**Kick-off: robot vacuum cleaner**

Our retail customers want a slim, round robot vacuum cleaner for flats with hard floors and short rugs. It works unattended, goes under furniture and returns to its dock. It sells at the cheap end of the market, so piece cost and assembly time weigh more than features. Plan for 60,000 a year.

We mould plastics and assemble small appliances. We have no paint shop and no plastics welder, and assembly is by hand with power screwdrivers.

**Targets**
- Height up to 85 mm; body up to 340 mm across. Only soft bristles may reach further.
- Mass up to 2.5 kg.
- 1,300 Pa of suction.
- 1.5 hours of cleaning per charge at a mean draw of 22 W. Our bought electronics need a 14.4 V supply.
- Speed of at least 0.2 m/s.
- A bin of at least 400 ml, lifted out from above by one hand.
- Crosses door sills up to 8 mm high.
- Sweeps to within 30 mm of the point of a square room corner.
- Notices a touch anywhere on its front half, and does not mark furniture.
- Never drives down a stair.

**It must fit**
- Our dock: two sprung contacts 68 mm apart that press up on the underside, and an infrared beacon.
- Our adapter: 19 V, 0.6 A, 5.5 × 2.1 mm barrel plug. A full charge may take 6 hours.

**Use and service**
- Dry rooms, with fine dust, hair, grit and daylight on the floor.
- The owner clears hair from the cleaning parts without tools, and changes the battery with an ordinary screwdriver.

Please come back with a layout, the drives worked out against their loads, and an honest list of what still needs testing.

# The design

## What the rooms ask of it

I take 2.2 kg as the working mass, with its centre about 17 mm ahead of the drive axle. With one caster 110 mm ahead of that axle, the caster carries 21.6 × 17/110 = 3.3 N and each wheel 9.1 N.

The hardest drive case is the 8 mm sill. A 65 mm wheel lifts 9.1 N over it with a lever of √(32.5² − 24.5²) = 21.4 mm, which takes 0.19 N m. Both wheels' 0.39 N m lifts the nose off its caster, since only 21.6 × 0.017 = 0.37 N m holds it down; each wheel then raises up to 10.8 N, which takes 0.23 N m. I design each wheel for 0.25 N m.

Energy is 22 W × 1.5 h = 33 Wh. Four 18650 cells in series give 14.4 V × 2.6 Ah = 37.4 Wh.

## Sharing out 75 mm of height

The roller's hood ends 41.3 mm above the floor. The bin steps over it and ends under the lid. Battery and caster go in front, the fan behind.

| Choice | Alternative | Why it loses |
|---|---|---|
| Fan behind the bin | Fan above the bin | The bin must lift out upward, so the fan would have to come away first, or ride in the lid with its leads and duct |
| Battery in front | Battery behind | Swapping the 195 g battery with the 75 g fan, 188 mm apart, moves the centre of mass back by 120 × 188/2,200 = 10 mm. Only 7 mm ahead of the axle, it lets the nose lift easily |
| Gyroscope, bumper and infrared | Laser turret | A turret about 20 mm high brings the robot to 95 mm, and costs more |
| Sprung wheel arms | Fixed wheels | The belt case is 3.6 mm above the floor; an 8 mm sill under it can lift fixed wheels clear |
| Toothed belt to the roller | One gear pair | 4:1 over 38.8 mm needs a 62 mm wheel on an axis only 19 mm above the floor |

## Keeping both tyres on the floor

Each gear case is itself the arm. It swings about the motor's axis, so the leads only twist. The wheel can drop 21.5 mm.

A 10 N spring acts 29 mm above the pivot and presses the tyre down with 10 × 29/52.7 = 5.5 N. Rated traction of 2.5 N, acting 27 mm below the pivot, adds 1.3 N. About 7.4 N of body weight holds the arm on its stop against these 6.8 N. On an estimated mass that is too close to say that it stays there in normal driving; the spring must be matched to the weighed robot. At peak torque it leaves the stop and the body rises, which the sill test must cover.

## Motors against their loads

| Drive | Needs | Has |
|---|---|---|
| Wheel, 66.9:1 | 80 rpm; 0.08 N m, peak 0.25 (3.7 mN m at the motor before losses) | 370 motor, 4 W at 6,000 rpm = 6.4 mN m |
| Side brush, 34.3:1 | 150 rpm; 0.02 N m (0.6 mN m) | RF-500, 1.5 W at 5,600 rpm = 2.6 mN m |
| Roller, 4:1 | 1,200 rpm; 0.03 N m (7.5 mN m) | 385 motor, 6 W at 5,800 rpm = 9.9 mN m |

Wheels and side brushes share one cluster gear of 39 and 12 teeth, module 0.5. The wheel's last stage needs wider gears. Its tooth force is 0.25/0.00975 = 25.6 N. On a 6.5 mm face that gives 25.6/(6.5 × 0.5 × 0.34) = 23 MPa at the root; the common 3 mm face would see 50 MPa, too much for acetal that must last. In reverse the outer axle bush, 5 × 4 mm, carries 10 N from the wheel's load plus 15 N from the teeth, and 14 N across that: 29 N in all, or 1.4 MPa.

The roller's peak of 0.12 N m is three times its motor's continuous torque, and a side brush's peak of 0.1 N m (2.9 mN m at the motor) is a little above its own. The main board has a shunt for each. By it the controller holds a side brush to its peak and stops it after two seconds there; the limit for a jammed roller must still be set.

## Air path and a bin without a latch

Dirt passes the roller and a silicone flap into the bin. Air leaves through mesh, foam and a pleated filter to a bought 1,300 Pa blower, and out at the right flank.

The bin meets the roller tray on a 45° face and the duct on a face that leans 6°. Lowering it therefore squeezes both gaskets: the front one in the last 1.4 mm, the rear one over the last 10 mm, where it rubs a little. With 5 kPa foam they push it up by about 2.8 + 0.8 = 3.6 N. The shut lid keeps it down if its magnet pulls 3.6 × 114/192 = 2.1 N across the 0.2 mm gap, which must be measured. A separate latch would add pieces and a second hand movement.

## Walls, edges and the dock

The bumper slides back 4 mm on two slotted tongues. Two sprung levers push it forward and work a microswitch each; a knock on one flank turns it in its slots. A soft strip stands 1.4 mm proud. Three infrared boards look through a dark window for walls and beacon.

Four cliff sensors look down. The front pair is 12 mm ahead of the caster's contact, which leaves 12/272 = 44 ms at full speed. After reversing, the caster points ahead and leaves 2 mm, or 7 ms, so the controller must creep until it has swung round.

## Pieces, materials and tools

With no paint shop, colour is in the plastic and gloss comes from polished cavities. With no welder, joints are mostly screws, snaps, presses and adhesive.

| Pieces | Material and process | What it asks of the shape |
|---|---|---|
| Chassis, shell, lid, bumper, housings, ducts, tray, guard, bin | ABS, injection moulded | Draft; edges that lean 3 to 4° where mould halves shut on each other |
| Gears, pulleys, levers, caster fork | Acetal, moulded | Thin webs, gates off running faces; two slides for the notches of the brush spindle |
| Key pad, sensor windows | PC, moulded | Gates on hidden edges |
| Tyres, brush arms, bumper strip | TPE, moulded | Keys, ridges or barbed tabs hold them |
| Roller core; blades; guard lip | ABS; TPE; EPDM; extruded | One constant section |
| Side brush hubs; caster roller | PP; PA6; moulded | Gates clear of socket and tread |
| Axles, caster stem, caster pin, idle pin | C10C steel, cold headed | Simple steps, rolled knurls |
| Charge plates | Brass C260, stamped, nickel plated | Two folded tabs |
| Inlet flap | Silicone, pressed | No undercuts |
| Gaskets, filter mesh and foam | Foam and fabric, die-cut | Flat sheets |
| Springs; bin handle | Stainless wire, coiled; bent | Hooks and eyes |

Motors, blower, pack, filter, belt, bristles, bushes, switches and screws are bought.

## Looms

The main board lies over the battery. Every loom ends there in a keyed plug, and sockets that take the same plug have the same pin-out. The rear looms run over the left wheel housing. Looms to bumper and keys have loops, so the top can be lifted before it is unplugged.

## Build and service

1. Build the wheel arms and roller tray on the bench.
2. Fit contacts, cliff sensors, caster, arms, tray and brush drives to the chassis.
3. Add ducts, blower and main board, plug in the looms and set in the bin.
4. Build the top with bumper, keys, lid and front panel. Plug in its looms, lower it and drive six screws from below.
5. Fit lower strip, battery, roller, guard and side brushes.

The guard opens with two fingertip latches and the roller lifts out. Two screws open the battery door.

The side brushes snap onto their spindles, since a screw would ask the owner for a tool. Two PP fingers in each hub, 4 mm wide and 0.8 mm thick, carry barbs that lie 2.7 to 3.55 mm from their root and must give way by 0.35 mm. At the far end of the barb that takes about 5.2 N each. On a 45° slope with friction of 0.25, the brush comes off at about 2 × 5.2 × 1.25/0.75 = 17 N. At the near end it takes 5.2 × (3.55/2.7)³ = 11.8 N each, so the brush goes on at about 2 × 11.8 × 1.25/0.75 = 39 N. There the strain is 1.5 × 0.8 × 0.35/2.7² = 5.8%, more than handbooks allow PP for repeated snaps. The fingers must become thinner or their barbs lower, and their life must be tested. Only two sides of the spindle have notches: a quarter turn off, the brush stops 2.3 mm short and must be turned.

## Check against the brief

| Target | Verdict |
|---|---|
| Height 85 mm | Met: 75 |
| Across 340 mm | Met: 301 over the bumper strip; the rubber brush arms reach 162 from the centre, within the 170 |
| Mass 2.5 kg | 2.2 estimated; to be weighed |
| 1,300 Pa | Blower's rating; to be tested at the roller, after filter and ducts, where it must come out lower. Is the rating what you ask for? If not, we need a stronger blower, sized by that test, which draws more power. On hard floor the slowed blower gives only about 1,300 × (9.5/13)^(2/3) = 1,050 Pa; is that enough for you there? |
| 1.5 h at 22 W | Met by calculation, with the blower slowed on hard floor; to be tested. All drives but the fan, at rated torque, give 5.7 W of work; at half efficiency, with 13 W for the fan and 1 W for electronics, that is 25.5 W and 88 minutes. On hard floor the controller therefore slows the blower by 25.5 − 22 = 3.5 W to 9.5 W; that gives 37.4/22 = 1.7 h, but full suction on rugs only. It knows a rug by the roller motor's current. Rugs lift the mean above your 22 W; 1.5 h allows 37.4/1.5 = 24.9 W, so they may take (24.9 − 22)/3.5 = 83% of the time. If you need full suction on hard floor too, this target is missed |
| 0.2 m/s | Met by calculation: 80/60 × 0.204 = 0.27 |
| Bin 400 ml | Met: about 450 to the brim; one hand opens the lid, then lifts the bin by its handle |
| 8 mm sill | Not shown: 0.23 of 0.25 N m is too close on an estimated mass; if the weighed robot needs more, the motors' current limit must rise. Grip to be tested, on rugs too, with softer tyres if it slips: the edge asks for a friction of 21.4/24.5 = 0.87, and the side brush hubs (3.0 mm above the floor) and the belt case (3.6 mm) must ride up over it |
| Corner 30 mm | Met on the drawing with the body against both walls: √(71² + 58²) − 70 = 22; the gap at the side may be 10 at most |
| Touch on the front half | To be tested at the far flanks, where a push hardly moves the bumper back; if a switch misses it, the slots need more play |
| No marks on furniture | To be tested: ahead, the soft strip meets upright faces first, but an edge above it, or a wall alongside, meets hard ABS, which needs a soft strip too if it marks |
| Stairs | Forwards, to be tested for stopping distance. Backwards, missed: no sensor looks down behind the axle, so the robot may only back over floor it has just crossed. It needs two more cliff sensors behind the wheels, placed by the tested stopping distance; they cost two boards, looms and sockets. Still to be worked out are their seats, which on the right must fit between wheel and exhaust duct, the way of their looms, and room for the sockets on a main board whose edges are nearly full |
| Charge in 6 h | 2.6/0.6 = 4.3 h plus the taper; to be tested |
| Dock, adapter | Met: contacts 68 apart, 5.5 × 2.1 jack. To be tested on your dock: homing on the beacon, and the contacts' reach to plates 9.6 above the floor |
| Hair | Roller met: fingertips free two latches at about 4 N each. Side brushes not yet: they pull off by hand at about 17 N, but their fingers are strained too far; their hold against rugs and cords and the life of their fingers are to be tested |
| Battery | Met: two screws |
| Dust, grit | Gears and belt run in closed cases; the bushes' wear is to be tested |
| Cost, 60,000 a year | Not costed, nor assembly timed; both must be worked out before tools are ordered |

Weak points that stay open:
- Sideways the bristles reach only 149 mm from the centre line, so any gap kept to a wall stays unswept. How wide may it be?
- A cliff sensor blinded by daylight reads as a drop. That is safe, but may leave a sunny patch uncleaned, and you name daylight; if tests show it, the lamps must be stronger.
- The wheel spring shortens by about 12 mm at full drop, so grip is weakest there; its force must be worked out from its rate.

The model that follows still lacks the rear sensors and the thinner fingers or lower barbs of the side brushes. Its blower takes a speed command, by which the controller's program slows it. No robot may be sold until it has stopped at a stair edge in both directions. The snap of the side brushes and the running time must also pass their tests before release, since you asked for both.

design.py (build123d, millimetres) builds the pieces and their assembly, and ends with product, the parts list, where each made piece names the folder of its shop programs. Its other words: bodies: what moves as one, the first standing still; joins: how the copies of a body hold; joints: a tree, each at 0 in the pose drawn; stops: copies that meet at the end of a range; couples: gears, screws, belts and cables; followers: pushed along until they touch; rolls: how it runs on the floor; springs: their two ends; cables: drawn only; order: each copy with the way it comes from, and how far; show: about six seconds of the product at work; along: threaded on before the wire is fixed; limbs: a latch, tab or flap that bends as part of its piece; yearly: how many are made in a year; spec: the ratings, loads, sizes and flows of such a product; drives: what moves each axis. Part 1 of 4:

FILE: design.py
"""Slim round robot vacuum cleaner. It drives toward +y; +x is its right side. Copy 1 of a pair is the right one."""

import math
from functools import cache

from build123d import *


def sin(angle):
    return math.sin(math.radians(angle))


def cos(angle):
    return math.cos(math.radians(angle))


def tan(angle):
    return math.tan(math.radians(angle))


def polar(radius, angle, centre=(0, 0)):
    return centre[0] + radius * cos(angle), centre[1] + radius * sin(angle)


def paired(*spots):
    """Each spot on the right, then its twin on the left."""
    return [(side * x, y) for x, y in spots for side in SIDES]


SIDES, HANDS = (1, -1), ("right", "left")
ORIGIN = (0, 0)

# Mouldings and screws
WALL, THIN, RIB = 2, 1.6, 1.5
DRAFT, FINE_DRAFT = 1, 0.6
SHUT_OFF, LEAST_SHUT_OFF = 4, 3  # lean of an edge along which the mould's halves shut on each other; the less where room is short
CORNER = WALL / 2  # radius inside a corner between walls
BOSS, PILOT, CLEAR, HEAD_ROOM = 5.6, 2.05, 2.9, 5.6  # for 2.6 thread-forming screws
SMALL_BOSS, SMALL_PILOT, SMALL_CLEAR = 4.8, 1.7, 2.4  # for 2.2 thread-forming screws
SWITCH_PEG, SWITCH_PILOT = 1.95, 1.6  # for a 2 thread-forming screw
PILOT_DEPTH, LAND = 9.5, 2.8  # deepest pilot hole; length of a seat without draft
PRESS, LIGHT_PRESS, RUN = 0.08, 0.02, 0.2  # interference and running play on a diameter
STEEL_PLAY, ACETAL_PLAY = 0.03, 0.06  # by which a journal is thinner than the H7 bore of its sintered bush
LEAD_IN = 0.3  # chamfer at the mouth of a fit
SEAL_T, SEAL_GAP = 2, 1.35  # narrow foam seals, free and fitted

# Body
BODY_R, HEIGHT = 150, 75
UNDERSIDE = 10
FLOOR = UNDERSIDE + WALL
DECK, SHELL_FOOT = 72, 17
SHELL_WALL = 3
CEILING = DECK - SHELL_WALL
RIM_ROUND, RIM_INNER, RIM_FOOT = 3.5, 143.3, 141.3
NOSE_R, SKIRT, CHEEK_END = 131.5, 62, 22  # the shell's wall behind the bumper
SHOULDER = [(154, -29.5), (142, -5), (126, 4)]  # the rear wall turns in at each gap
SHOULDER_ROUND = 25
NOTCH_W, NOTCH_R, NOTCH_DEEP, NOTCH_SIDE, NOTCH_BACK = 29, 140, 4.5, 8, 25  # the last two are the slopes of its walls
PORT_ANGLE, PORT_W, PORT_TOP, PORT_FLARE = -29.3, 48, 41, 1.7
OUTLET_FLOOR, OUTLET_BACK, OUTLET_Z = 140.5, 138.3, 29.8
JACK_ANGLE, JACK_W = 180 - PORT_ANGLE, 20
JACK_SEAT, JACK_Z = 145, 29.5
FLANK_INSERTS = [(PORT_W, PORT_ANGLE, OUTLET_BACK, 2.6), (JACK_W, JACK_ANGLE, JACK_SEAT - WALL, 10)]  # width, angle, back, depth of the ribs behind it
CASE_POSTS = paired((133, -28), (78, -110))
SHARED_POSTS = paired((21, 101))  # their screws pass through the main board too
POST_TOP, WELL_FOOT = 54.5, 48
DECK_RIBS = [((-1, 62), (116, 62)), ((12, 19), (12, 62)), ((40, -75), (40, -143)), ((62, -103), (62, -135)), ((22, -103), (106, -103)),
             ((81, -62), (134, -62)), ((100, -62), (100, -109)), ((81, -45), (141, -45)), ((54, 62), (54, 120))]  # right half

# Top disc, lid and keys
DISC_R, DISC_Y, DISC_UNDER = 134.5, 2.5, 72.4
SEAM, SEAM_GAP = 76.7, 1.2
HINGE_Y, HINGE_Z, HINGE_X, HOOK_R, HOOK_W, HOOK_T, STUB_D, STUB_L = 88.4, 68.8, 73, 13.1, 14, 4, 3.6, 3.5
LID_OPEN = 98  # 10 degrees past its balance
MAGNET_AT, MAGNET_D, MAGNET_H, MAGNET_GAP_Z = (0, -104), 10, 2, 69.6
LID_RESTS = paired((60, -108))
PAD_Y, PAD_L, PAD_W, KEY_PITCH = 102, 36, 18, 19
PAD_PIVOT, PAD_STUB, PAD_FLANGE, PAD_TILT = 71.2, 2, 1.7, 1.5
KEY_BOARD_TOP, KEY_H, KEY_SCREWS = 64.6, 5, [(14.3, 13), (-14.3, -13)]
TONGUE_PINS = paired((42, 111))
PANEL_BOSSES, PANEL_SEAT = TONGUE_PINS + paired((HINGE_X + 12.6, 81.8), (HINGE_X - 12.6, 81.8)), 65.5  # a screw on each side of the lid's stops

# Bumper
BUMPER_WALL, BUMPER_TRAVEL, LEDGE_R, TONGUE_W = 3, 4, 133.5, 13
BUMPER_END = [(149.5, -5), (136, 8)]  # slanted cut at each end
NOSE_RAMP_Y, NOSE_RAMP_RUN, NOSE_RAMP_TOP = -14, 7, 15.5  # a bevel under the nose rides up sills; its centre lies back, so that it fades out on the flanks
WINDOW_Z, WINDOW_H, WINDOW_END, WINDOW_T = 47.7, 24.5, 24.4, 1.6
WINDOW_TOP = WINDOW_Z + WINDOW_H / 2
WINDOW_TAB_W, WINDOW_TAB_END = 4, 143  # a tab behind the window's upper edge centres it in the bumper and carries its gate
STRIP_Z, STRIP_H, STRIP_PROUD, STRIP_SUNK = 26, 7, 1.4, 1.2
STRIP_TABS, TAB_W, TAB_H = [(90, 0), (90, 65), (90, -65), (0, 29), (0, 88), (180, -29), (180, -88)], 5, 3  # heading and offset of each barbed tab
BUMPER_YAW, POST_ROOM = 1.6, 10.4  # a knock on one flank turns it this far in its slots; room round each post of the lower strip
BUMPER_REST, BUMPER_REST_L = (133, 18), 9  # the ends of the bumper slide on two ribs of the shell
EYE_ANGLES, EYE_R, EYE_SCREWS, EYE_Z = (22, 90, 158), 139.7, 14.7, 43.5  # infrared boards
EYE_FIXING, EYE_BAFFLE, EYE_LAMP = (21.4, -1.5), 4.5, 8  # from a board's middle: its own screws, the baffles
EYE_SPOTS, EYE_BOSSES = [[polar(side * along, angle + 90, polar(EYE_R + out, angle)) for angle in EYE_ANGLES for side in SIDES] for along, out in ((EYE_SCREWS, 0), EYE_FIXING)]
SILL_Y, SILL_R, SILL_END, SILL_RIM = 4.5, 133, 14, 18  # lower strip under the chassis rim
CHASSIS_R, FLOOR_R, LIP_H, LIP_END = 135, 139.5, 18, -23
LIP_R = BODY_R - (SHELL_FOOT - UNDERSIDE) * tan(DRAFT) - SHELL_WALL - 0.25
LEVER_L, LEVER_Z, LEVER_NOSE, LEVER_SPRING_X, LEVER_SPRING_L = 20.5, 32.1, 3, 21, 14
LEVER_SPRING_D, LEVER_SPRING_WIRE, LEVER_T, LEVER_BACK = 5.5, 0.35, 3, 2
LEVER_RAMP = 5  # under each rib of the bumper, to find its lever as the top comes down
SWITCH_HOLES, SWITCH_T, SWITCH_HINGE, SWITCH_REACH, SWITCH_LIFT, SWITCH_SWING = 6.5, 5.8, (-5.4, 5.3), 12.8, 16, 15.7  # 13 x 6 lever microswitch
# Its tip switches at 6.8 +-1 above the holes. Bumper and wheel arm take it from 9 to 5.5, through all of that band and 1.3 past its middle.
SWITCH_TIP = [SWITCH_HINGE[1] + SWITCH_REACH * sin(lift) + 0.15 for lift in (SWITCH_LIFT, SWITCH_LIFT - SWITCH_SWING)]  # at rest and at the stop

# Gears, shared by wheels and side brushes
MODULE, PRESSURE_ANGLE, SHIFT, BACKLASH = 0.5, 20, 0.3, 0.1
WHEEL_TEETH, PINION_TEETH, MOTOR_TEETH = 39, 12, 20
FACE, STEP, GEAR_PIN, GEAR_PIN_L, PIN_HOLE = 3, 3.4, 2, 14, 2.03
WEB = 1.8  # between a wheel's hub and its rim
LAST_FACE, LAST_PIN_L = 6.5, 18  # the wheel's last stage: 23 MPa at the tooth root at the peak of 0.25 N m
CENTRES = MODULE * (WHEEL_TEETH + PINION_TEETH) / 2
STAGE, FIRST_STAGE = WHEEL_TEETH / PINION_TEETH, WHEEL_TEETH / MOTOR_TEETH
SHAFT_D, SHAFT_FLAT, MOTOR_SCREWS, ROLLER_MOTOR_SCREWS = 2, 1.6, 17, 16
SUNK_HEAD, SUNK_RIM, SUNK_BY = 5.5, 0.2, 0.2  # ISO 7046 M3 screws lie below the wall that the wheel's pinion runs over
WHEEL_MOTOR_L, BRUSH_MOTOR_L, ROLLER_MOTOR_L = 31, 19.5, 37.8

# Wheel arm: z runs outward from the motor's face, x from the pivot to the axle
TRACK, WHEEL_D, WHEEL_W, HUB_D, LUGS = 225, 65, 16, 56, 20
RIDGE_W, RIDGE_H = 3, 0.8  # round the hub, in a groove of the tyre
GEAR_X = [MODULE * (WHEEL_TEETH + MOTOR_TEETH) / 2 + k * CENTRES for k in range(4)]
ARM = GEAR_X[-1]
GEAR_Z = [WALL + 0.3 + k * STEP for k in range(4)]
PIN_FEET, PIN_LENGTHS = (0.9, 1.5, 3.4), (GEAR_PIN_L, GEAR_PIN_L, LAST_PIN_L)
DOME_D, DOME_ROOF = (8.6, 21.2), GEAR_Z[3] + LAST_FACE + 0.6  # room for the last stage, inside the hollow of the wheel
ARM_X, PIVOT_Z, ARM_DROP = 86, 27, 23.5
ARM_RISE = math.degrees(math.asin((WHEEL_D / 2 - PIVOT_Z) / ARM))
PIVOT_Y = ARM * cos(ARM_RISE)
CASE_SPLIT, CASE_W, CASE_NOSE_D, CASE_TAIL_D = 8, 17.5, 29, 25.6
CASE_EARS = [(34, -16.2), (68.4, 3), (11, 17)]
COLLAR_D, COLLAR_L, TRUNNION_D, TRUNNION_L = 28.2, 3.6, 8, 4
HORN_W, HORN_T, HORN_AHEAD, SPRING_Z = 8, 3, 4, 56
HORN_X = ARM_X + CASE_SPLIT - HORN_T / 2
TRIP_AT, TRIP_D, TRIP_L = (5, 32.5), 3, 6.4  # a pin on the horn, ahead of the pivot and above it, presses the drop switch
LANE_X = 85.4  # the rear looms run here
SPRING_D, SPRING_WIRE, SPRING_EYE = 7, 0.8, 2
SPRING_ENDS = (-20, PIVOT_Y + HORN_AHEAD - HORN_W / 2)  # where its hooks bear, in the eyes of housing and horn
LUG_W, LUG_T, LUG_NOSE = 4.4, 2.4, 2.2  # the housing's eye, and what stands inside each hook
TRIP_DROPPED = polar(math.hypot(*TRIP_AT), math.degrees(math.atan2(TRIP_AT[1], TRIP_AT[0])) + ARM_DROP, (PIVOT_Y, PIVOT_Z))
DROP_SWITCH, DROP_SWITCH_Z = (HORN_X + 11.4, TRIP_DROPPED[0] - TRIP_D / 2 - SWITCH_TIP[1]), TRIP_DROPPED[1] - SWITCH_T / 2
AXLE_D, AXLE_JOURNAL, AXLE_HEX = 4, 5, 4.3
AXLE_FOOT, AXLE_SHOULDER, AXLE_NECK, AXLE_END = WALL + 0.1, 27.6, 33.6, 35.6
AXLE_GROOVE = AXLE_NECK + 0.1  # groove for a DIN 6799 3.2 clip
WHEEL_MID = TRACK / 2 - ARM_X
BUSH_D, BUSH_L, OUTER_BUSH = 8, 4, 22.3
AXLE_STEP = OUTER_BUSH - 0.15  # the gear is pressed up to this shoulder
BUSH_GROOVE = WALL + BUSH_L + 0.3  # a second clip keeps the inner bush in its seat
POCKET = [(85.3, -35), (122.5, -35), (122.5, 36.5), (104.3, 36.5), (104.3, 69.5), (85.3, 69.5)]
ARCH_X = 102.5  # the arch's inner wall leaves the tyre room for the arm's end play
HOUSING_EARS, HOUSING_ROOF, HOUSING_TOP, HOUSING_WALL = [(110.8, 67), (78.5, 70), (104, -41.5)], 48.6, 66.9, 1.8

# Side brushes
BRUSH_AT, BRUSH_R, BRUSH_ARM, BRUSH_ARMS, BRUSH_TURN = (79, 93), 70, 40, 3, 28
BRUSH_TURN_LEFT, BRUSH_FOOT, BRUSH_TOP, BRUSH_CORE, BRUSH_RING = 100, 3, 9.6, 11.6, 20
BRUSH_WAIST, BRUSH_KNEE, BRUSH_DROOP = 6.5, 31, 15  # the arms run level to this radius and then point down
TUFT_W, TUFT_T, TUFT_ROOT, SLEEVE, SLEEVE_TIP = 5, 2, 32, (7, 4), (6.4, 3.4)
SPINDLE_D, SPINDLE_SQUARE, SPINDLE_FOOT = 8, 5.6, 3.6
SNAP_Z, SNAP_BITE, SNAP_DEEP, SNAP_W, SNAP_T = 4.6, 0.35, 0.5, 4, 0.8  # foot of the spindle's notches, bite of the hub's fingers, depth of the notches, size of a finger
BRUSH_TRAIN = [BRUSH_AT]  # spindle, second cluster, first cluster, motor
BRUSH_HEADINGS = (214, 154, 94)
for heading in BRUSH_HEADINGS:
    BRUSH_TRAIN.append(polar(CENTRES, heading, BRUSH_TRAIN[-1]))
BRUSH_GEAR_Z = [FLOOR + 2.2 + k * STEP for k in range(3)]
BOX_R, BOX_TOP, BOX_SCREWS = 12.8, 27, [(77, 111.5), (55, 75), (107.5, 77.5)]
SHELF = BOX_TOP + WALL
BRUSH_MOTOR_TURN, BRUSH_PINION_TOP = 4, BRUSH_GEAR_Z[2] + FACE + 0.3
BRUSH_PIN_FEET = {1: UNDERSIDE + 1.1, 2: FLOOR + 0.9}
SPINDLE_BUSH, TOP_JOURNAL, TOP_BUSH_Z, PIN_BOSS = (11, SPINDLE_D, 3), 3, 21.5, 5
SPINDLE_BOSS, SPINDLE_TOP = SPINDLE_BUSH[0] + 3.6, TOP_BUSH_Z + BUSH_L - 0.8
BUMP_SWITCH = (BRUSH_AT[0] + 9.8, BRUSH_AT[1] - LEVER_BACK - SWITCH_TIP[0])
LEVER_POST_TOP = SHELF + 6.4
LEVER_STOP_X, LEVER_STOP_D, LEVER_STOP_GAP = 9.5, 2.4, 0.25  # a post ahead of each lever holds it against its spring while the top is off
LEVER_STOP = (BRUSH_AT[0] + LEVER_STOP_X, BRUSH_AT[1] + LEVER_BACK + LEVER_STOP_GAP + LEVER_STOP_D / 2)
LEVER_SPRING_AT = (BRUSH_AT[0] + LEVER_SPRING_X, BRUSH_AT[1] - LEVER_BACK - LEVER_SPRING_L)

# Roller unit
ROLLER_Y, ROLLER_D, CORE_D, CORE_ENDS, CORE_SQUARE = 17, 38, 20, (-64, 61), 8.4
ROLLER_Z, BRISTLE_BITE = ROLLER_D / 2, 0.5  # the bristles bend this far on the floor
CORE_L = CORE_ENDS[1] - CORE_ENDS[0]
SLOT_NECK, SLOT_HEAD, SLOT_R = 2, 4.2, (6.3, 8.3)
CAP_D, CAP_T, FELT_T, DRIVE_SQUARE, IDLE_PIN, IDLE_PIN_L, IDLE_PIN_FOOT = 24, 3, 2, 5, 3, 14, -5.3
HOOD_R, HOOD_WALL, HOOD_LEFT, HOOD_BACK = 20.5, 1.8, -80.2, -11
PLATE_X = CORE_ENDS[1] + CAP_T + FELT_T
BLOCK_X, BLOCK_T, BLOCK_W = CORE_ENDS[0] - CAP_T - FELT_T, 5, 25
RAMP = ROLLER_Z - ROLLER_Y + (HOOD_R + HOOD_WALL) * math.sqrt(2)  # the hood's slanted back lies on z = y + RAMP
INLET_W, INLET_Y = 72, (-6.5, 3)
INLET_MID = sum(INLET_Y) / 2
MOUTH_Y = (-7.5, 36.9)
TRAY_CUPS, TRAY_BOSSES = [(-30, 43.2), (18, 43.2)], [(-58, -6.6), (52, -6.6)]
BELT_PITCH, BELT_TEETH, BELT_W, BELT_SPAN, BELT_ANGLE, BELT_X = 2, 65, 4, 38.82, 64, 9.6
BELT_BACK, BELT_LAND, BELT_TOOTH = 0.376, 0.254, [(0.216, 0.706), (0.481, 0.471), (0.68, 0)]
BIG_TEETH, SMALL_TEETH, SMALL_FLANGE, DRIVE_L, CAP_PLUG = 40, 10, 1.4, 3.8, 8
BELT_SET, BELT_CASE_H, BELT_BOSSES = 0.4, 12.2, [(21, 0), (46, 6.6), (46, -6.6)]
BELT_R = [teeth * BELT_PITCH / (2 * math.pi) for teeth in (BIG_TEETH, SMALL_TEETH)]
BELT_SLANT = math.degrees(math.asin((BELT_R[0] - BELT_R[1]) / BELT_SPAN))
BELT_RUN = BELT_SPAN * cos(BELT_SLANT)
BELT_FOOT, BELT_TOP = BELT_X - BELT_W / 2 - 0.15, BELT_CASE_H - 0.3
PULLEY_STUB, ROLLER_SHAFT = 6, (2.3, 1.9)  # the motor's shaft: across, and over its flat
PULLEY_BUSH = (9, PULLEY_STUB, 2.5)
BELT_CASE_D, MOUTH_END = 30.8, PLATE_X + BELT_CASE_H + 2.2
GUARD_Z, GUARD_ENDS, GUARD_NOSE, GUARD_LUGS = 4.5, (HOOD_LEFT - HOOD_WALL, MOUTH_END + THIN), MOUTH_Y[1] + 13, (-49, -2, 43.8)
LATCH_X, LATCH_W, LATCH_L, LATCH_T, LATCH_BARB, LATCH_PLAY, LATCH_SWING = (-38, 34), 8, 16, 2, 0.8, 0.25, 1.2  # each frees at about 4 N
TOE_X, TOE_W, TOE_NECK, TOE_REACH = (-44, 38), 10, GUARD_NOSE - 0.7, 2.4  # fixed toes hold the guard's front edge
LIP_SECTION = [(-4, GUARD_Z), (1.2, GUARD_Z), (4.9, 0.7), (4.3, 0.2), (0.8, GUARD_Z - 1), (-4, GUARD_Z - 1)]

# Bin
BIN_HALF, BIN_FOOT, BIN_TOP, BIN_REAR, BIN_FRONT, BIN_LEAN = 79.3, FLOOR, 66, -68, 16.8, 6
GASKET_T, GASKET_GAP = 3, 2
BIN_RAMP = RAMP + GASKET_GAP * math.sqrt(2)
BIN_STEP = ROLLER_Z + HOOD_R + HOOD_WALL + 2.2
BIN_RIM, NICHE_X, NICHE_W = BIN_TOP - SEAL_GAP, BIN_HALF - 2.2, 20
CATCH_W, CATCH_T, CATCH_END, BARB_W, BARB_Z, BARB_OUT = 16, 1.7, 43, 8, 49.5, 1.15
SCOOP_W, SCOOP_DEEP, SCOOP_TOP = 17, 5, BARB_Z - 1  # room for a fingertip behind the end of each catch
FILTER_W, FILTER_Z, FILTER_SEAT, MESH_T, FOAM_T, FILTER_T = 110, (16, 52), -51.5, 0.5, 3, 9
FILTER_FRONT = FILTER_SEAT - MESH_T - FOAM_T
BAIL_D, BAIL_X, BAIL_Y, BAIL_Z, BAIL_REACH = 1.6, 16, -26, 69.6, 28
BAIL_BEND, BAIL_LEG, BAIL_TIP, BAIL_EYE = 7.2, BAIL_X + 7, BAIL_X - 8, 2.3
FLAP_W, FLAP_T, FLAP_PEGS, FLAP_PEG = INLET_W + 5, 0.8, (-26, 0, 26), 2.4
FLAP_PEG_Y, FLAP_LIFT = 11, 50
FLAP_SEAT = BIN_STEP + WALL
FLAP_KNEE, FLAP_FALL = FLAP_SEAT - BIN_RAMP - WALL * math.sqrt(2), 17.6
FLAP_UNDERSIDE = [(FLAP_PEG_Y + 3.2, FLAP_SEAT), (FLAP_KNEE, FLAP_SEAT), (FLAP_KNEE - FLAP_FALL, FLAP_SEAT - FLAP_FALL)]

# Air path
FAN_AT, FAN_D, FAN_H, FAN_INLET, FAN_EARS, FAN_EAR_Z = (0, -114), 55, 30, 28, 34, 7.5
DUCT_HALF, DUCT_REAR, DUCT_TOP, DUCT_LOW, DUCT_ROUND = 62, -85.5, 58.5, 28.6, 4
FAN_Z = DUCT_LOW + GASKET_GAP
FAN_SCROLL = 17
FAN_SEAT = FAN_Z + FAN_EAR_Z - 1.5
FAN_POST_TOP = FAN_SEAT + 4.2
FAN_SCREWS = [(FAN_AT[0] + side * FAN_EARS, FAN_AT[1]) for side in SIDES]
NOZZLE_X, NOZZLE_Y, NOZZLE_H = 44, (-103.5, -89.3), 15.4
INTAKE_PLAN = [(40, -76), (40, -119), (15, -134), (-15, -134), (-40, -119), (5 - DUCT_HALF, DUCT_REAR), (5 - DUCT_HALF, -76)]
INTAKE_CUPS = paired((66, -79)) + [(-47, -114)]
EXHAUST_X, EXHAUST_MOUTH, EXHAUST_TOP, EXHAUST_CUPS = 40.4, 137.1, 48.5, [(56, -108.5), (99.6, -64.7)]
CUP_SEAT = 20

# Die-cut pieces: outside and opening, as length, width and corner radius or as diameters
INLET_GASKET = (INLET_W + 10, 22.6, 5), (INLET_W + 1, 14.4, 3)
FILTER_GASKET = (FILTER_W + 10, 44, 4), (FILTER_W - 2, 35.4, 2)
FILTER_SHEET = (FILTER_W - 0.2, FILTER_Z[1] - FILTER_Z[0] - 0.2, 2)
MESH_SHEET = (FILTER_W - 2 * CORNER, FILTER_Z[1] - FILTER_Z[0] - 2 * CORNER, 1.5)  # lies on the flat of the pocket's floor
FELT_WASHER = (CAP_D - 3.6, 8.2)
FAN_GASKET = (FAN_INLET + 14, FAN_INLET + 2)
OUTLET_GASKET = (PORT_W - 1, 23, 2), (PORT_W - 7, 16.6, 1)

# Battery, caster, sensors and contacts
PACK, PACK_Y, BAY_HALF, BAY_ROOF, DOOR_SCREWS = (70, 37, 37), 74, (35.9, 19.4), 49.2, [(42.5, 60), (-42.5, 79.5)]
DOOR_SEAT, DOOR_EAR = 12.6, 14.2
CASTER_Y, CASTER_TRAIL, CASTER_D, CASTER_W, CASTER_WELL, CASTER_ROOF, CASTER_TOWER = 115, 5, 18, 13, 31, 24.8, 37
STEM_D, STEM_HEAD, STEM_HEAD_Z, FORK_D = 4, (6.4, 1.3), 21, 27  # the head clears the roller by 1.9
CASTER_HUB = 0.6  # the roller's hub stands this far proud of its rim
STEM_CLIP = 3.2  # groove for a DIN 6799 3.2 clip
CASTER_PIN_HALF, CASTER_PIN_HEAD = 9.4, (3.2, 0.8)
STEM_GROOVE, STEM_TOP, CLIP_T, CLIP_GROOVE = CASTER_TOWER + 0.1, CASTER_TOWER + 2.2, 0.6, 0.7
CLIFFS = [(113, 48.3, 90), (-113, 48.3, 90), (31, 122, -14), (-31, 122, 194)]
CLIFF_SEAT, CLIFF_TOP, CLIFF_SCREW, CLIFF_EYES = 14.4, 20, 11.8, 3.1
CLIFF_FACE, CLIFF_PUPIL, CLIFF_LEDGE, CLIFF_PANE, CLIFF_PANE_T = UNDERSIDE + 0.4, 3.1, UNDERSIDE + 1.3, 4.2, 1.2
CLIFF_SCREWS = [polar(CLIFF_SCREW, angle, (x, y)) for x, y, angle in CLIFFS]
KEY_LEADS, EYE_LEADS, CLIFF_LEADS = 15, -5.6, 3.15  # where the looms enter the small boards
PLATES, PLATE_W, PLATE_L, PLATE_T = paired((34, 107)), 13, 8.8, 0.4
PLATE_TAB, PLATE_SPAN, PLATE_FOLD = 5, 11, 2.2
PLATE_TAB_TOP = WALL + PLATE_T / 2 + PLATE_FOLD - (2 - math.pi / 2) * 1.5 * PLATE_T
FLOOR_RIBS = [((80, -48), (112, -48), 24), ((90, -36), (90, -76.5), 24), ((80, -66), (90.5, -66), 24), ((62, -110), (88, -110), 24), ((68, -106), (68, -124), 24),
              ((123.5, -28), (131, -28), 26), ((36.5, 71), (44, 71), 44), ((6, 41), (6, 54), 30)]  # ends and height, right half
LEFT_RIBS = [((-111, -48), (-133, -48), 24), ((-112, -36), (-112, -86), 20), ((-90, -66), (-112, -66), 20), ((-68, -86), (-68, -107), 24), ((-97, -86), (-112.5, -86), 15)]
ROCKER_AT, ROCKER_SEAT = (-85, -86), 14
ROCKER_PIVOT, ROCKER_TILT = 0.75, 11
BOARD_T, BOARD_HALF, BOARD_Y, BOARD_POSTS = 1.6, 58, (50, 105), paired((46, 71))
BOARD_TOP = POST_TOP + BOARD_T
# each board: outline (x0, x1, y0, y1, corner radius), screw holes, their size, and further holes for small screws
MAIN_BOARD = (-BOARD_HALF, BOARD_HALF, *BOARD_Y, 3), BOARD_POSTS + SHARED_POSTS, CLEAR
KEY_BOARD = (-17.4, 17.4, -19, 19, 2), KEY_SCREWS, SMALL_CLEAR
EYE_BOARD = (-25, 25, -7.6, 4.2, 2), paired((EYE_SCREWS, 0)), CLEAR, paired(EYE_FIXING)
CLIFF_BOARD = (-7.8, CLIFF_SCREW + 3, -4.6, 4.6, 1.5), [(CLIFF_SCREW, 0)], SMALL_CLEAR
SERIES = {"PH": (2, 3.9, 7.6, 4.8), "EH": (2.5, 5, 8.2, 4.2), "XH": (2.5, 4.9, 11.5, 6.1)}  # JST side-entry sockets: pitch, length over the end pins, depth, height
TOP_ENTRY, PLUG_PROUD = (7, 5.75), 2  # depth and height of a top-entry XH socket
SOCKETS = {  # on the main board: series, ways, middle of the mouth, heading. Sockets that take the same plug have the same pin-out.
    "jack": ("PH", 2, (-3, BOARD_Y[0]), -90),
    "switch": ("XH", 2, (-42.5, BOARD_Y[0]), -90),
    "battery": ("XH", 3, (-15, BOARD_Y[0] + 3.4), None),  # hangs under the board, where a hand reaches it through the empty bay
    "fan": ("XH", 4, (-29.5, BOARD_Y[0]), -90),
    "roller": ("PH", 3, (10, BOARD_Y[0]), -90),
    "plates": ("PH", 2, (-30, BOARD_Y[1]), 90),
    "bumper": ("PH", 9, (0, BOARD_Y[1]), 90),
    "keys": ("PH", 5, (32, BOARD_Y[1]), 90),
}
for side, hand in zip(SIDES, HANDS):
    SOCKETS |= {
        f"{hand} wheel": ("PH", 6, (side * BOARD_HALF, 60), 90 - 90 * side),
        f"{hand} brush": ("EH", 4, (side * BOARD_HALF, 75), 90 - 90 * side),
        f"{hand} side cliff": ("PH", 4, (side * BOARD_HALF, 88), 90 - 90 * side),
        f"{hand} front cliff": ("PH", 4, (side * 46, BOARD_Y[1]), 90),
    }


# ---------------------------------------------------------------- sketches and features

def outline(points, radius=0):
    """A polygon; a third number in a point, or else radius, rounds that corner."""
    with BuildSketch() as sketch:
        with BuildLine():
            Polyline(*[p[:2] for p in points], close=True)
        make_face()
        for p in points:
            if r := p[2] if len(p) > 2 else radius:
                fillet(sketch.vertices().sort_by_distance((p[0], p[1], 0))[0], r)
    return sketch.sketch


def rect(x0, x1, y0, y1, radius=0):
    return outline([(x0, y0), (x1, y0), (x1, y1), (x0, y1)], radius)


def oblong(centre, length, width, radius=0, angle=0):
    return Pos(*centre) * Rot(0, 0, angle) * rect(-length / 2, length / 2, -width / 2, width / 2, radius)


def disc(centre, d):
    with BuildSketch() as sketch:
        with Locations(centre):
            Circle(d / 2)
    return sketch.sketch


def hull(a, da, b, db):
    """Two circles and the tangents between them."""
    way = math.degrees(math.atan2(b[1] - a[1], b[0] - a[0]))
    turn = math.degrees(math.acos((da - db) / 2 / math.dist(a, b)))
    with BuildSketch() as sketch:
        with BuildLine():
            first = ThreePointArc(polar(da / 2, way + turn, a), polar(da / 2, way + 180, a), polar(da / 2, way - turn, a))
            second = ThreePointArc(polar(db / 2, way - turn, b), polar(db / 2, way, b), polar(db / 2, way + turn, b))
            Line(first @ 1, second @ 0)
            Line(second @ 1, first @ 0)
        make_face()
    return sketch.sketch


def symmetric(half):
    return half + [(x, -y) for x, y in reversed(half)]


def symmetric_x(half):
    return half + [(-x, y) for x, y in reversed(half)]


def hexagon(across):
    return outline([polar(across / 2 / cos(30), 60 * k) for k in range(6)])


def grown(sketch, by, kind=Kind.INTERSECTION):
    with BuildSketch() as result:
        add(sketch)
        offset(amount=by, kind=kind)
    return result.sketch


def prism(sketch, z0, z1, angle=DRAFT, on=Plane.XY):
    """The sketch set at z0 and drawn to z1. It narrows by the draft angle on the way; a negative angle widens it."""
    with BuildPart() as body:
        extrude(Pos(0, 0, z0) * sketch, z1 - z0, dir=(0, 0, 1))
        if angle:
            draft(body.faces().filter_by(lambda f: abs(f.normal_at().Z) < 0.001), Plane((0, 0, z0), z_dir=(0, 0, z1 - z0)), angle)
    return on.location * body.part


def across(sketch, x0, x1):
    """A side view (y, z) drawn along x."""
    return prism(sketch, x0, x1, 0, Plane.YZ)


def turned(points, at=ORIGIN):
    """A half section (radius, z) revolved about an upright axis."""
    with BuildPart() as body:
        revolve(Plane.XZ * outline(points), Axis.Z)
    return Pos(*at) * body.part


def peg(at, d, z0, z1, angle=FINE_DRAFT):
    """A round boss or hole, d across at z0 and drafted toward z1."""
    axis = Plane((*at, z0), z_dir=(0, 0, z1 - z0))
    return Solid.make_cone(d / 2, d / 2 - abs(z1 - z0) * tan(angle), abs(z1 - z0), axis) if angle else Solid.make_cylinder(d / 2, abs(z1 - z0), axis)


def rod(y, z, d, x0, x1):
    """A cylinder along x."""
    return Solid.make_cylinder(d / 2, abs(x1 - x0), Plane((min(x0, x1), y, z), z_dir=(1, 0, 0)))


def stud(at, d, root, tip):
    """A boss that is d across at its tip and thickens toward its root."""
    return peg(at, d, tip, root, -FINE_DRAFT)


def pilot(at, mouth, end, d=PILOT):
    """A cored hole for a thread-forming screw, with a lead-in."""
    way, depth = math.copysign(1, end - mouth), min(abs(end - mouth), PILOT_DEPTH)
    taper, end = depth / 2 * tan(FINE_DRAFT), mouth + way * depth
    return turned([(0, mouth), (d / 2 + 0.35, mouth), (d / 2 + taper, mouth + 0.4 * way), (d / 2 - taper, end), (0, end)], at)


def seat(at, d, mouth, floor):
    """A bore for a press fit: straight at its floor, drafted above that, with a lead-in."""
    way = math.copysign(1, mouth - floor)
    knee, lead_in = floor + way * LAND, mouth - way * 0.4
    flare = abs(lead_in - knee) * tan(DRAFT)
    return turned([(0, floor), (d / 2, floor), (d / 2, knee), (d / 2 + flare, lead_in), (d / 2 + flare + 0.3, mouth), (0, mouth)], at)


def lead_in(at, d, mouth, way):
    """The chamfer at the mouth of a hole that runs up (1) or down (-1) from there."""
    return turned([(0, mouth), (d / 2 + LEAD_IN, mouth), (d / 2, mouth + way * LEAD_IN), (0, mouth + way * LEAD_IN)], at)


def bore(at, d, mouth, floor):
    """A short straight bore with a lead-in."""
    knee = mouth + math.copysign(LEAD_IN, floor - mouth)
    return turned([(0, mouth), (d / 2 + LEAD_IN, mouth), (d / 2, knee), (d / 2, floor), (0, floor)], at)


def pin_hole(at, mouth, floor):
    """A drafted hole in a cover, whose lead-in finds the end of a gear's pin."""
    r, knee = PIN_HOLE / 2 + abs(floor - mouth) * tan(FINE_DRAFT), mouth + math.copysign(0.4, floor - mouth)
    return turned([(0, mouth), (r + 0.4, mouth), (r, knee), (PIN_HOLE / 2, floor), (0, floor)], at)


def lofted(*sections):
    with BuildPart() as body:
        loft([section.face() for section in sections], ruled=True)
    return body.part


def rounded(solid, radius, pick):
    """Rounds the edges that pick takes from the solid."""
    with BuildPart() as body:
        add(solid)
        fillet(pick(body.part), radius)
    return body.part


def top_edges(solid):
    return solid.faces().sort_by(Axis.Z)[-1].edges()


def foot_edges(solid):
    return solid.faces().sort_by(Axis.Z)[0].edges()


def creases(solid):
    """The edges at which two faces meet at an angle."""
    def bent(edge):
        normals = [face.normal_at(edge @ 0.5) for face in solid.faces() if edge in face.edges()]
        return normals[0].get_angle(normals[-1]) > 20

    return solid.edges().filter_by(bent)


def footed(wall):
    """A wall that stands on the floor, with a round along its root."""
    with BuildPart() as body:
        join(wall, prism(oblong(ORIGIN, 4 * BODY_R, 4 * BODY_R), UNDERSIDE, FLOOR, 0))
        fillet(body.faces().filter_by(Plane.XY.offset(FLOOR)).sort_by_distance((BODY_R, BODY_R, FLOOR))[0].inner_wires()[0].edges(), CORNER)
        split(bisect_by=Plane.XY.offset(FLOOR))
    return body.part


def rib(a, b, root, top):
    middle, heading = [(p + q) / 2 for p, q in zip(a, b)], math.degrees(math.atan2(b[1] - a[1], b[0] - a[0]))
    return prism(oblong(middle, math.dist(a, b), RIB, 0, heading), root, top, 0.5)


def join(*solids):
    add(list(solids))


def cut(*solids):
    add(list(solids), mode=Mode.SUBTRACT)


def trim(solid):
    add(solid, mode=Mode.INTERSECT)


def twins(*solids):
    """Features on the right side, and their mirror images on the left."""
    return [*solids, *(solid.mirror(Plane.YZ) for solid in solids)]


def mirrored(piece, plane=Plane.YZ):
    with BuildPart() as twin:
        add(piece)
        mirror(about=plane, mode=Mode.REPLACE)
    return twin.part


def radial(angle):
    """A plane that faces outward at this angle: its x runs along the rim, its y up, its z is the radius."""
    return Plane((0, 0, 0), x_dir=(-sin(angle), cos(angle), 0), z_dir=(cos(angle), sin(angle), 0))


def side_r(z):
    """Radius of the body's drafted wall at this height."""
    return BODY_R - (z - UNDERSIDE) * tan(DRAFT)


def band(z0, z1, inner, outer):
    """A ring of the body's wall, between two distances from its outer face."""
    return turned([(side_r(z0) + inner, z0), (side_r(z0) + outer, z0), (side_r(z1) + outer, z1), (side_r(z1) + inner, z1)])


def drum(z0, z1, inset=0):
    return peg(ORIGIN, 2 * (side_r(z0) - inset), z0, z1, DRAFT)


def rimmed(foot):
    """The body's outside: wall, rounded rim, inner bevel and deck."""
    return turned([(0, foot), (side_r(foot), foot), (side_r(HEIGHT), HEIGHT, RIM_ROUND), (RIM_INNER, HEIGHT, 0.6), (RIM_FOOT, DECK), (0, DECK)])


def rim_room(foot, wall, ceiling):
    return turned([(0, foot - 1), (side_r(foot - 1) - wall, foot - 1), (side_r(71) - wall, 71), (145.3, 72.7), (144.3, 72.7), (RIM_FOOT + 1, ceiling), (0, ceiling)])


# ---------------------------------------------------------------- shell, top and bumper

def rear_plan():
    a, b, c = SHOULDER
    return outline([(a[0], -160), a, (*b, SHOULDER_ROUND), c, (-c[0], c[1]), (-b[0], b[1], SHOULDER_ROUND), (-a[0], a[1]), (-a[0], -160)])


def shell_plan(inset):
    with BuildPart() as plan:
        join(prism(grown(rear_plan(), -inset) if inset else rear_plan(), SHELL_FOOT - 2, HEIGHT + 1), peg(ORIGIN, 2 * (NOSE_R - inset), SHELL_FOOT - 2, HEIGHT + 1, DRAFT))
        fillet([plan.edges().sort_by_distance((side * NOSE_R, 0, HEIGHT / 2))[0] for side in SIDES], SHELL_WALL / 2 + inset)
    return plan.part


def shell_cove():
    """The shell's inside, rounded where its front walls meet the deck; under the rim it stays open."""
    with BuildPart() as cove:
        join(shell_plan(SHELL_WALL))
        split(bisect_by=Plane.XY.offset(CEILING), keep=Keep.BOTTOM)
        fillet(top_edges(cove.part).filter_by_position(Axis.Y, SHOULDER[0][1], BODY_R), SHELL_WALL / 2)
        join(peg(ORIGIN, 4 * BODY_R, HEIGHT, 0, 0) - peg(ORIGIN, 2 * RIM_FOOT, HEIGHT, 0, DRAFT))
    return cove.part


@cache
def shell_skin():
    with BuildPart() as skin:
        join(rimmed(SHELL_FOOT))
        trim(shell_plan(0))
    return skin.part


def bin_rear(z):
    return BIN_REAR - (z - BIN_FOOT) * tan(BIN_LEAN)


def well(grow, z0, z1):
    return prism(rect(-BIN_HALF - 0.8 - grow, BIN_HALF + 0.8 + grow, bin_rear(BIN_TOP) - 1.2 - grow, BIN_FRONT + 0.9 + grow, 2 + grow), z0, z1)


def nose_opening():
    """The shell is open behind the bumper."""
    return prism(rect(-140, 140, CHEEK_END, 150), SHELL_FOOT - 1, SKIRT, SHUT_OFF)


def duct_notch():
    """Lets the intake duct through the rear wall of the bin well."""
    return prism(rect(-DUCT_HALF - 3, DUCT_HALF + 3, -80, -70), 40, DUCT_TOP + 1.5, SHUT_OFF)


def port_outline(width, grow=0):
    """A notch in the shell's foot, seen from outside."""
    half, top = width / 2 + grow, PORT_TOP + grow
    return outline([(-half - PORT_FLARE, SHELL_FOOT), (half + PORT_FLARE, SHELL_FOOT), (half - 0.3, top, 3), (0.3 - half, top, 3)])


def flank_notches():
    return [prism(port_outline(width, 0.1), 140, 155, 0, radial(angle)) for width, angle, _, _ in FLANK_INSERTS]


def notch_outline(depth):
    """The finger notch at this depth under the deck. Its rear wall follows the rim."""
    half = NOTCH_W / 2 - depth * tan(NOTCH_SIDE)
    with BuildSketch() as notch:
        Circle(NOTCH_R - depth * tan(NOTCH_BACK))
        add(rect(-half, half, -BODY_R, 18 - NOTCH_R), mode=Mode.INTERSECT)
        fillet(notch.vertices(), 2.5)
    return notch.sketch


def cradle(y, z, d, x0, x1):
    """An open bearing in the deck for a moulded stub."""
    return across(hull((y, z), d + RUN, (y, z + 4), d + RUN + 0.2), x0, x1)


def pad_hole(grow):
    return hull((0, PAD_Y - KEY_PITCH / 2), PAD_W + 4 + grow, (0, PAD_Y + KEY_PITCH / 2), PAD_W + 4 + grow)


@cache
def make_shell():
    hook_y = (HINGE_Y - HOOK_R - HOOK_T - 0.8, HINGE_Y + STUB_D / 2 + 0.8)
    hook_slot = rect(HINGE_X - HOOK_W / 2 - 0.3, HINGE_X + HOOK_W / 2 + 0.3, *hook_y)
    stub_reach = HOOK_W / 2 + STUB_L + 0.3
    tongue_x, tongue_y = TONGUE_PINS[0]
    channel = rect(tongue_x - TONGUE_W / 2 - 0.5, tongue_x + TONGUE_W / 2 + 0.5, tongue_y - TONGUE_W / 2 - BUMPER_TRAVEL - 1, 140)
    notch = notch_outline(0)
    key_spots = [(x, PAD_Y + y) for x, y in KEY_SCREWS]
    with BuildPart() as room:
        join(rim_room(SHELL_FOOT, SHELL_WALL, CEILING))
        trim(shell_plan(SHELL_WALL))
        trim(shell_cove())
        # what hangs under the deck
        cut(well(1.8, DECK, WELL_FOOT), prism(grown(notch, 1.8, Kind.ARC), DECK, DECK - NOTCH_DEEP - WALL), peg(MAGNET_AT, MAGNET_D + 7.6, DECK, MAGNET_GAP_Z - 4))
        cut(*twins(prism(grown(hook_slot, THIN), DECK, HINGE_Z - 4), prism(oblong((HINGE_X, HINGE_Y), 2 * stub_reach + 3, STUB_D + 3.4), DECK, HINGE_Z - 4)))
        cut(*twins(prism(grown(channel, 1.8), DECK, DECK - 2 * WALL - RUN)), prism(oblong((0, PAD_Y), 31, 5.4), DECK, 68.4))
        cut(*[peg(at, 10.2, DECK, PANEL_SEAT - WALL) for at in PANEL_BOSSES])
        cut(*[stud(at, BOSS, DECK, POST_TOP) for at in CASE_POSTS], *[stud(at, BOSS, DECK, BOARD_TOP) for at in SHARED_POSTS])
        cut(*[stud(at, SMALL_BOSS, DECK, KEY_BOARD_TOP) for at in key_spots])
        cut(*twins(*[rib(*ends, HEIGHT, 63.5) for ends in DECK_RIBS]))
    with BuildPart() as shell:
        join(shell_skin())
        cut(room.part)
        cut(nose_opening() - well(3, DECK, 40) - [peg(at, 8, 40, DECK, 0) for at in SHARED_POSTS])
        cut(well(0, DECK, 40), duct_notch())  # bin well
        join(*twins(prism(oblong(BUMPER_REST, BUMPER_REST_L, RIB), DECK - WALL - RUN / 2, SHELL_FOOT, -0.5)))
        cut(lofted(Pos(0, 0, DECK) * notch, Pos(0, 0, DECK - NOTCH_DEEP) * notch_outline(NOTCH_DEEP)))  # finger notch
        cut(*flank_notches())
        cut(*twins(prism(hook_slot, DECK, HINGE_Z - 5, FINE_DRAFT), cradle(HINGE_Y, HINGE_Z, STUB_D, HINGE_X - stub_reach, HINGE_X + stub_reach)))
        cut(prism(pad_hole(0), DECK, 68, 0), cradle(PAD_Y, PAD_PIVOT, PAD_STUB, -13.8, 13.8), *twins(prism(channel, DECK, DECK - WALL - RUN, 0)))
        cut(*[peg(at, 6.5, DECK, PANEL_SEAT) for at in PANEL_BOSSES], peg(MAGNET_AT, MAGNET_D + 4, DECK, MAGNET_GAP_Z - 0.2))
        cut(*[peg(at, CLEAR, DECK, 60, 0) for at in PANEL_BOSSES], peg(MAGNET_AT, MAGNET_D + 0.15, DECK, MAGNET_GAP_Z - 0.2 - MAGNET_H, 0))
        cut(*[pilot(at, POST_TOP, CEILING) for at in CASE_POSTS], *[pilot(at, BOARD_TOP, CEILING) for at in SHARED_POSTS])
        cut(*[pilot(at, KEY_BOARD_TOP, DECK - 1.2, SMALL_PILOT) for at in key_spots])
    return shell.part


def top_plate(y0, y1):
    """The part of the top disc between two lines, with its upper edge broken."""
    with BuildPart() as plate:
        with BuildSketch(Plane.XY.offset(DISC_UNDER)):
            add(disc((0, DISC_Y), 2 * DISC_R))
            add(rect(-BODY_R, BODY_R, y0, y1), mode=Mode.INTERSECT)
        extrude(amount=HEIGHT - DISC_UNDER)
        chamfer(plate.edges().group_by(Axis.Z)[-1], 0.5)
    return plate.part


def hook_sides():
    return prism(rect(HINGE_X - HOOK_W / 2, HINGE_X + HOOK_W / 2, 60, 100), DISC_UNDER, 50, LEAST_SHUT_OFF)


def swan_neck():
    """Lifts the lid over the front panel."""
    axis, outer, half = (HINGE_Y, HINGE_Z), HOOK_R + HOOK_T, STUB_D / 2
    with BuildSketch() as hook:
        with BuildLine():
            inside = ThreePointArc(polar(HOOK_R, 181, axis), polar(HOOK_R, 220, axis), polar(HOOK_R, 261, axis))
            outside = ThreePointArc(polar(outer, 181, axis), polar(outer, 230, axis), polar(outer, 275, axis))
            Polyline(inside @ 0, (HINGE_Y - HOOK_R, DISC_UNDER), (HINGE_Y - outer, DISC_UNDER), outside @ 0)
            Polyline(inside @ 1, (HINGE_Y - half, HINGE_Z), (HINGE_Y + half, HINGE_Z), outside @ 1)
        make_face()
    return hook.sketch


@cache
def make_lid():
    with BuildPart() as neck:
        join(across(swan_neck(), HINGE_X - HOOK_W, HINGE_X + HOOK_W))
        trim(hook_sides())
        join(rod(HINGE_Y, HINGE_Z, STUB_D, HINGE_X - HOOK_W / 2 - STUB_L, HINGE_X + HOOK_W / 2 + STUB_L))
    with BuildPart() as lid:
        join(top_plate(-BODY_R, SEAM - SEAM_GAP / 2), *twins(neck.part))
        join(peg(MAGNET_AT, MAGNET_D + 3, DISC_UNDER, MAGNET_GAP_Z), *[peg(at, 5, DISC_UNDER, DECK, 0) for at in LID_RESTS])
        cut(peg(MAGNET_AT, MAGNET_D + 0.15, MAGNET_GAP_Z, MAGNET_GAP_Z + MAGNET_H, 0))
    return lid.part


def pill(grow):
    reach = (PAD_L - PAD_W) / 2
    return hull((0, -reach), PAD_W + 2 * grow, (0, reach), PAD_W + 2 * grow)


@cache
def make_front_panel():
    with BuildPart() as panel:
        join(top_plate(SEAM + SEAM_GAP / 2, BODY_R))
        cut(prism(Pos(0, PAD_Y) * pill(0.15), DISC_UNDER, HEIGHT, 0))
        join(*[stud(at, BOSS + 0.4, DISC_UNDER, PANEL_SEAT) for at in PANEL_BOSSES])
        keepers = [(HINGE_X + end * (HOOK_W + STUB_L + 0.4) / 2, HINGE_Y) for end in SIDES]
        join(*[prism(oblong(at, 2.4, 3), DISC_UNDER, HINGE_Z + STUB_D / 2 + RUN, 0) for at in paired(*keepers)])  # keep the lid's stubs in their cradles
        cut(*[pilot(at, PANEL_SEAT, DISC_UNDER + 0.4) for at in PANEL_BOSSES])
    return panel.part


@cache
def make_key_pad():
    """Rocks on two stubs, so that each end presses its own switch."""
    with BuildPart() as pad:
        join(prism(pill(-0.1), PAD_PIVOT, HEIGHT))
        chamfer(pad.edges().group_by(Axis.Z)[-1], 0.3)
        join(prism(oblong(ORIGIN, PAD_W + 2 * PAD_FLANGE, 15), PAD_PIVOT - 0.6, PAD_PIVOT + 0.6, 0), rod(0, PAD_PIVOT, PAD_STUB, -13.5, 13.5))  # stubs, and a flange short enough to tilt 1.5 degrees
        cut(prism(pill(-THIN), PAD_PIVOT - 1.5, HEIGHT - THIN))
        join(*[stud((0, side * KEY_PITCH / 2), 2.6, HEIGHT - THIN, KEY_BOARD_TOP + KEY_H) for side in SIDES])
    return pad.part


def bumper_plan():
    (x0, y0), (x1, y1) = BUMPER_END
    slope = (y1 - y0) / (x1 - x0)
    far, near = (160, y0 + (160 - x0) * slope), (120, y0 + (120 - x0) * slope)
    return prism(outline([far, (160, 170), (-160, 170), (-far[0], far[1]), (-near[0], near[1]), near]), UNDERSIDE - 1, HEIGHT + 1)


@cache
def bumper_skin():
    with BuildPart() as skin:
        join(rimmed(UNDERSIDE))
        trim(bumper_plan())
    return skin.part


def window_outline(grow=0):
    """The window from the side: a band that ends in a half circle."""
    return across(hull((WINDOW_END + WINDOW_H / 2, WINDOW_Z), WINDOW_H + 2 * grow, (170, WINDOW_Z), WINDOW_H + 2 * grow), -170, 170)

def strip_outline(grow=0):
    """The strip from the side."""
    return prism(rect(-160, 160, WINDOW_END - grow, 170), STRIP_Z - STRIP_H / 2 - grow, STRIP_Z + STRIP_H / 2 + grow, LEAST_SHUT_OFF)


def strip_tab(heading, offset, half, grow=0):
    """A tab behind the bumper strip, or its slot. half lists (outward, sideways) from the inner face of the bumper's wall."""
    top = STRIP_Z + STRIP_H / 2
    inner = math.sqrt((side_r(top) - BUMPER_WALL - 0.1) ** 2 - offset ** 2)
    plan = outline([(inner + out - aside * offset / inner, offset + aside) for out, aside in symmetric(half)])
    return prism(Rot(0, 0, heading) * plan, top - TAB_H - grow, top - (PRESS / 2 if grow else 0), 0)


def nose_ramp(lift=0):
    """What lies under the bevel of the nose."""
    foot, rise = BODY_R - NOSE_RAMP_Y - NOSE_RAMP_RUN, NOSE_RAMP_TOP - UNDERSIDE
    low, high = UNDERSIDE - rise + lift, UNDERSIDE + 2 * rise + lift
    return turned([(foot - NOSE_RAMP_RUN, low), (foot + 2 * NOSE_RAMP_RUN, low), (foot + 2 * NOSE_RAMP_RUN, high)], (0, NOSE_RAMP_Y))


def eye_openings(middle, scale):
    """Three openings side by side, for lamp, scale foreshortens them on the flanks."""
    near, far = EYE_BAFFLE * scale + 1.4, EYE_LAMP * scale + 5
    spans = [(-far, -near), (2.8 - near, near - 2.8), (near, far)]
    return [rect(middle + a, middle + b, WINDOW_Z - 5, WINDOW_Z + 5, 2) for a, b in spans]


@cache
def make_bumper():
    tongue_x, tongue_y = TONGUE_PINS[0]
    slot_d = BOSS + 0.4 + 2 * RUN
    slack = RUN - (DECK - PANEL_SEAT) * tan(FINE_DRAFT)  # round the drafted boss in each slot
    board_top, wall, flank = EYE_Z + BOARD_T, band(30, 65, -BUMPER_WALL - 0.5, 1), EYE_ANGLES[0]
    rib_x, rib_y, rib_z = BRUSH_AT[0] + LEVER_L, BRUSH_AT[1] + LEVER_NOSE, LEVER_Z - LEVER_T / 2
    rib_plan, ramp_foot = rect(rib_x - 0.7, rib_x + 0.7, rib_y, rib_y + 16), rect(rib_x - 0.6, rib_x + 0.6, rib_y + LEVER_RAMP, rib_y + 16)
    with BuildPart() as room:
        join(rim_room(UNDERSIDE, BUMPER_WALL, DECK - WALL))
        cut(*[stud(at, BOSS - 0.4, HEIGHT, board_top) for at in EYE_SPOTS], *[stud(at, SMALL_BOSS, HEIGHT, board_top) for at in EYE_BOSSES])  # for the lower strip and the infrared boards
        cut(*[prism(hull(a, 3, b, 3), board_top + 0.5, HEIGHT, -0.5) for a, b in zip(EYE_SPOTS, EYE_BOSSES)])  # a web ties each pair
        baffles = [Rot(0, 0, angle) * oblong((EYE_R + 3, side * EYE_BAFFLE), 12, 1.2) for angle in EYE_ANGLES for side in SIDES]
        cut(*[prism(baffle, board_top + 0.1, HEIGHT, -0.5) for baffle in baffles])  # keep each lamp from the receivers beside it
        cut(*twins(prism(rib_plan, rib_z, HEIGHT, -0.5), lofted(Pos(0, 0, rib_z) * rib_plan, Pos(0, 0, rib_z - LEVER_RAMP) * ramp_foot)))  # ribs that push the levers
    with BuildPart() as bumper:
        join(bumper_skin())
        cut(room.part, peg((0, DISC_Y), 2 * LEDGE_R, DECK - 3, HEIGHT, 0), nose_ramp())
        join(*twins(prism(hull((tongue_x, tongue_y), TONGUE_W, (tongue_x, 127), TONGUE_W), DECK - WALL, DECK, 0)))  # slotted tongues
        cut(*twins(prism(hull((tongue_x, tongue_y + slack), slot_d, (tongue_x, tongue_y + BUMPER_TRAVEL - slack), slot_d), DECK - WALL, DECK, 0)))
        cut(band(30, 65, -WINDOW_T - 0.1, 1) & window_outline(0.15), band(20, 31, -STRIP_SUNK, 1) & strip_outline(-PRESS / 2))
        cut(*[strip_tab(*tab, [(6, TAB_W / 2), (-1, TAB_W / 2)], 0.1) for tab in STRIP_TABS])
        tab_slot = rect(-WINDOW_TAB_W / 2 - RUN, WINDOW_TAB_W / 2 + RUN, WINDOW_TOP - WINDOW_T - 0.8, WINDOW_TOP + 0.15)
        cut(*[prism(opening, 143.6, 155, 0, radial(90)) & wall for opening in eye_openings(0, 1) + [tab_slot]])  # for the sensors and the window's tab
        cut(*twins(*[across(opening, 110, 155) & wall for opening in eye_openings((side_r(WINDOW_Z) - BUMPER_WALL) * sin(flank), cos(flank))]))
        cut(*[pilot(at, board_top, 68) for at in EYE_SPOTS], *[pilot(at, board_top, 68, SMALL_PILOT) for at in EYE_BOSSES])
    return bumper.part


@cache
def make_window():
    with BuildPart() as window:
        join(band(30, 65, -WINDOW_T - 0.1, -0.1))
        trim(window_outline())
        join(prism(rect(-WINDOW_TAB_W / 2, WINDOW_TAB_W / 2, WINDOW_TAB_END, side_r(WINDOW_TOP) - WINDOW_T / 2), WINDOW_TOP, WINDOW_TOP - WINDOW_T))
    return window.part


@cache
def make_bumper_strip():
    low, high = STRIP_Z - STRIP_H / 2, STRIP_Z + STRIP_H / 2
    root, crown = side_r(low) - STRIP_SUNK, side_r(STRIP_Z) + STRIP_PROUD
    with BuildPart() as strip:
        join(turned([(root, low), (crown, low, 0.5), (crown - STRIP_H * tan(DRAFT), high, 0.5), (side_r(high) - STRIP_SUNK, high)]))
        trim(strip_outline())
        neck = TAB_W / 2 - 0.05
        join(*[strip_tab(*tab, [(3.2, neck), (0, neck), (0, neck + 0.8), (-2.4, neck - 0.6)]) for tab in STRIP_TABS])
    return strip.part


def hollow_post(at, root, top):
    """A post that a screw enters from below: its outside, and the room for head and driver."""
    return stud(at, HEAD_ROOM + 2.8, root, top), stud(at, HEAD_ROOM, UNDERSIDE - 1, top - WALL)


@cache
def make_lower_strip():
    posts, r = [hollow_post(at, UNDERSIDE, EYE_Z) for at in EYE_SPOTS], BODY_R - BUMPER_WALL - RUN
    inner, lean = r - WALL - RUN, (SILL_RIM - FLOOR) * tan(DRAFT)
    with BuildPart() as strip:
        join(turned([(0, UNDERSIDE), (r, UNDERSIDE), (r, FLOOR), (r - lean, SILL_RIM), (inner + lean, SILL_RIM), (inner, FLOOR, CORNER), (0, FLOOR)]))  # the rim stiffens it
        with BuildSketch(Plane.XY.offset(UNDERSIDE)):
            add(disc((0, SILL_Y), 2 * SILL_R))
            add(Pos(0, BUMPER_TRAVEL) * sill_line(0.5))
        extrude(amount=WALL, mode=Mode.SUBTRACT)
        trim(prism(rect(-BODY_R, BODY_R, SILL_END, BODY_R), UNDERSIDE, SILL_RIM))
        join(*[outside for outside, _ in posts])
        join(peg(ORIGIN, 2 * r - WALL, FLOOR, SILL_RIM, 0) & nose_ramp(THIN))  # keeps the wall behind the bevel
        cut(nose_ramp(), *[inside for _, inside in posts], *[peg(at, CLEAR, EYE_Z - 3, EYE_Z, 0) for at in EYE_SPOTS])
    return strip.part


def flank_insert(width, back):
    """A block that fills a notch of the shell. z is the radius; two wings lie behind the shell's wall."""
    ring = Plane.ZX.location
    with BuildPart() as insert:
        join(prism(port_outline(width, -0.05), back, 152, 0.5))
        trim(ring * drum(SHELL_FOOT - 1, PORT_TOP + 1))
        wings = prism(rect(-width / 2 - 3.6, width / 2 + 3.6, 21, PORT_TOP - 3, 1), back, 152, 0.5)
        join(wings & ring * drum(SHELL_FOOT, PORT_TOP, SHELL_WALL + 0.15) - prism(rect(-50, 50, 0, 50), back - 1, back, 0))
    return insert.part
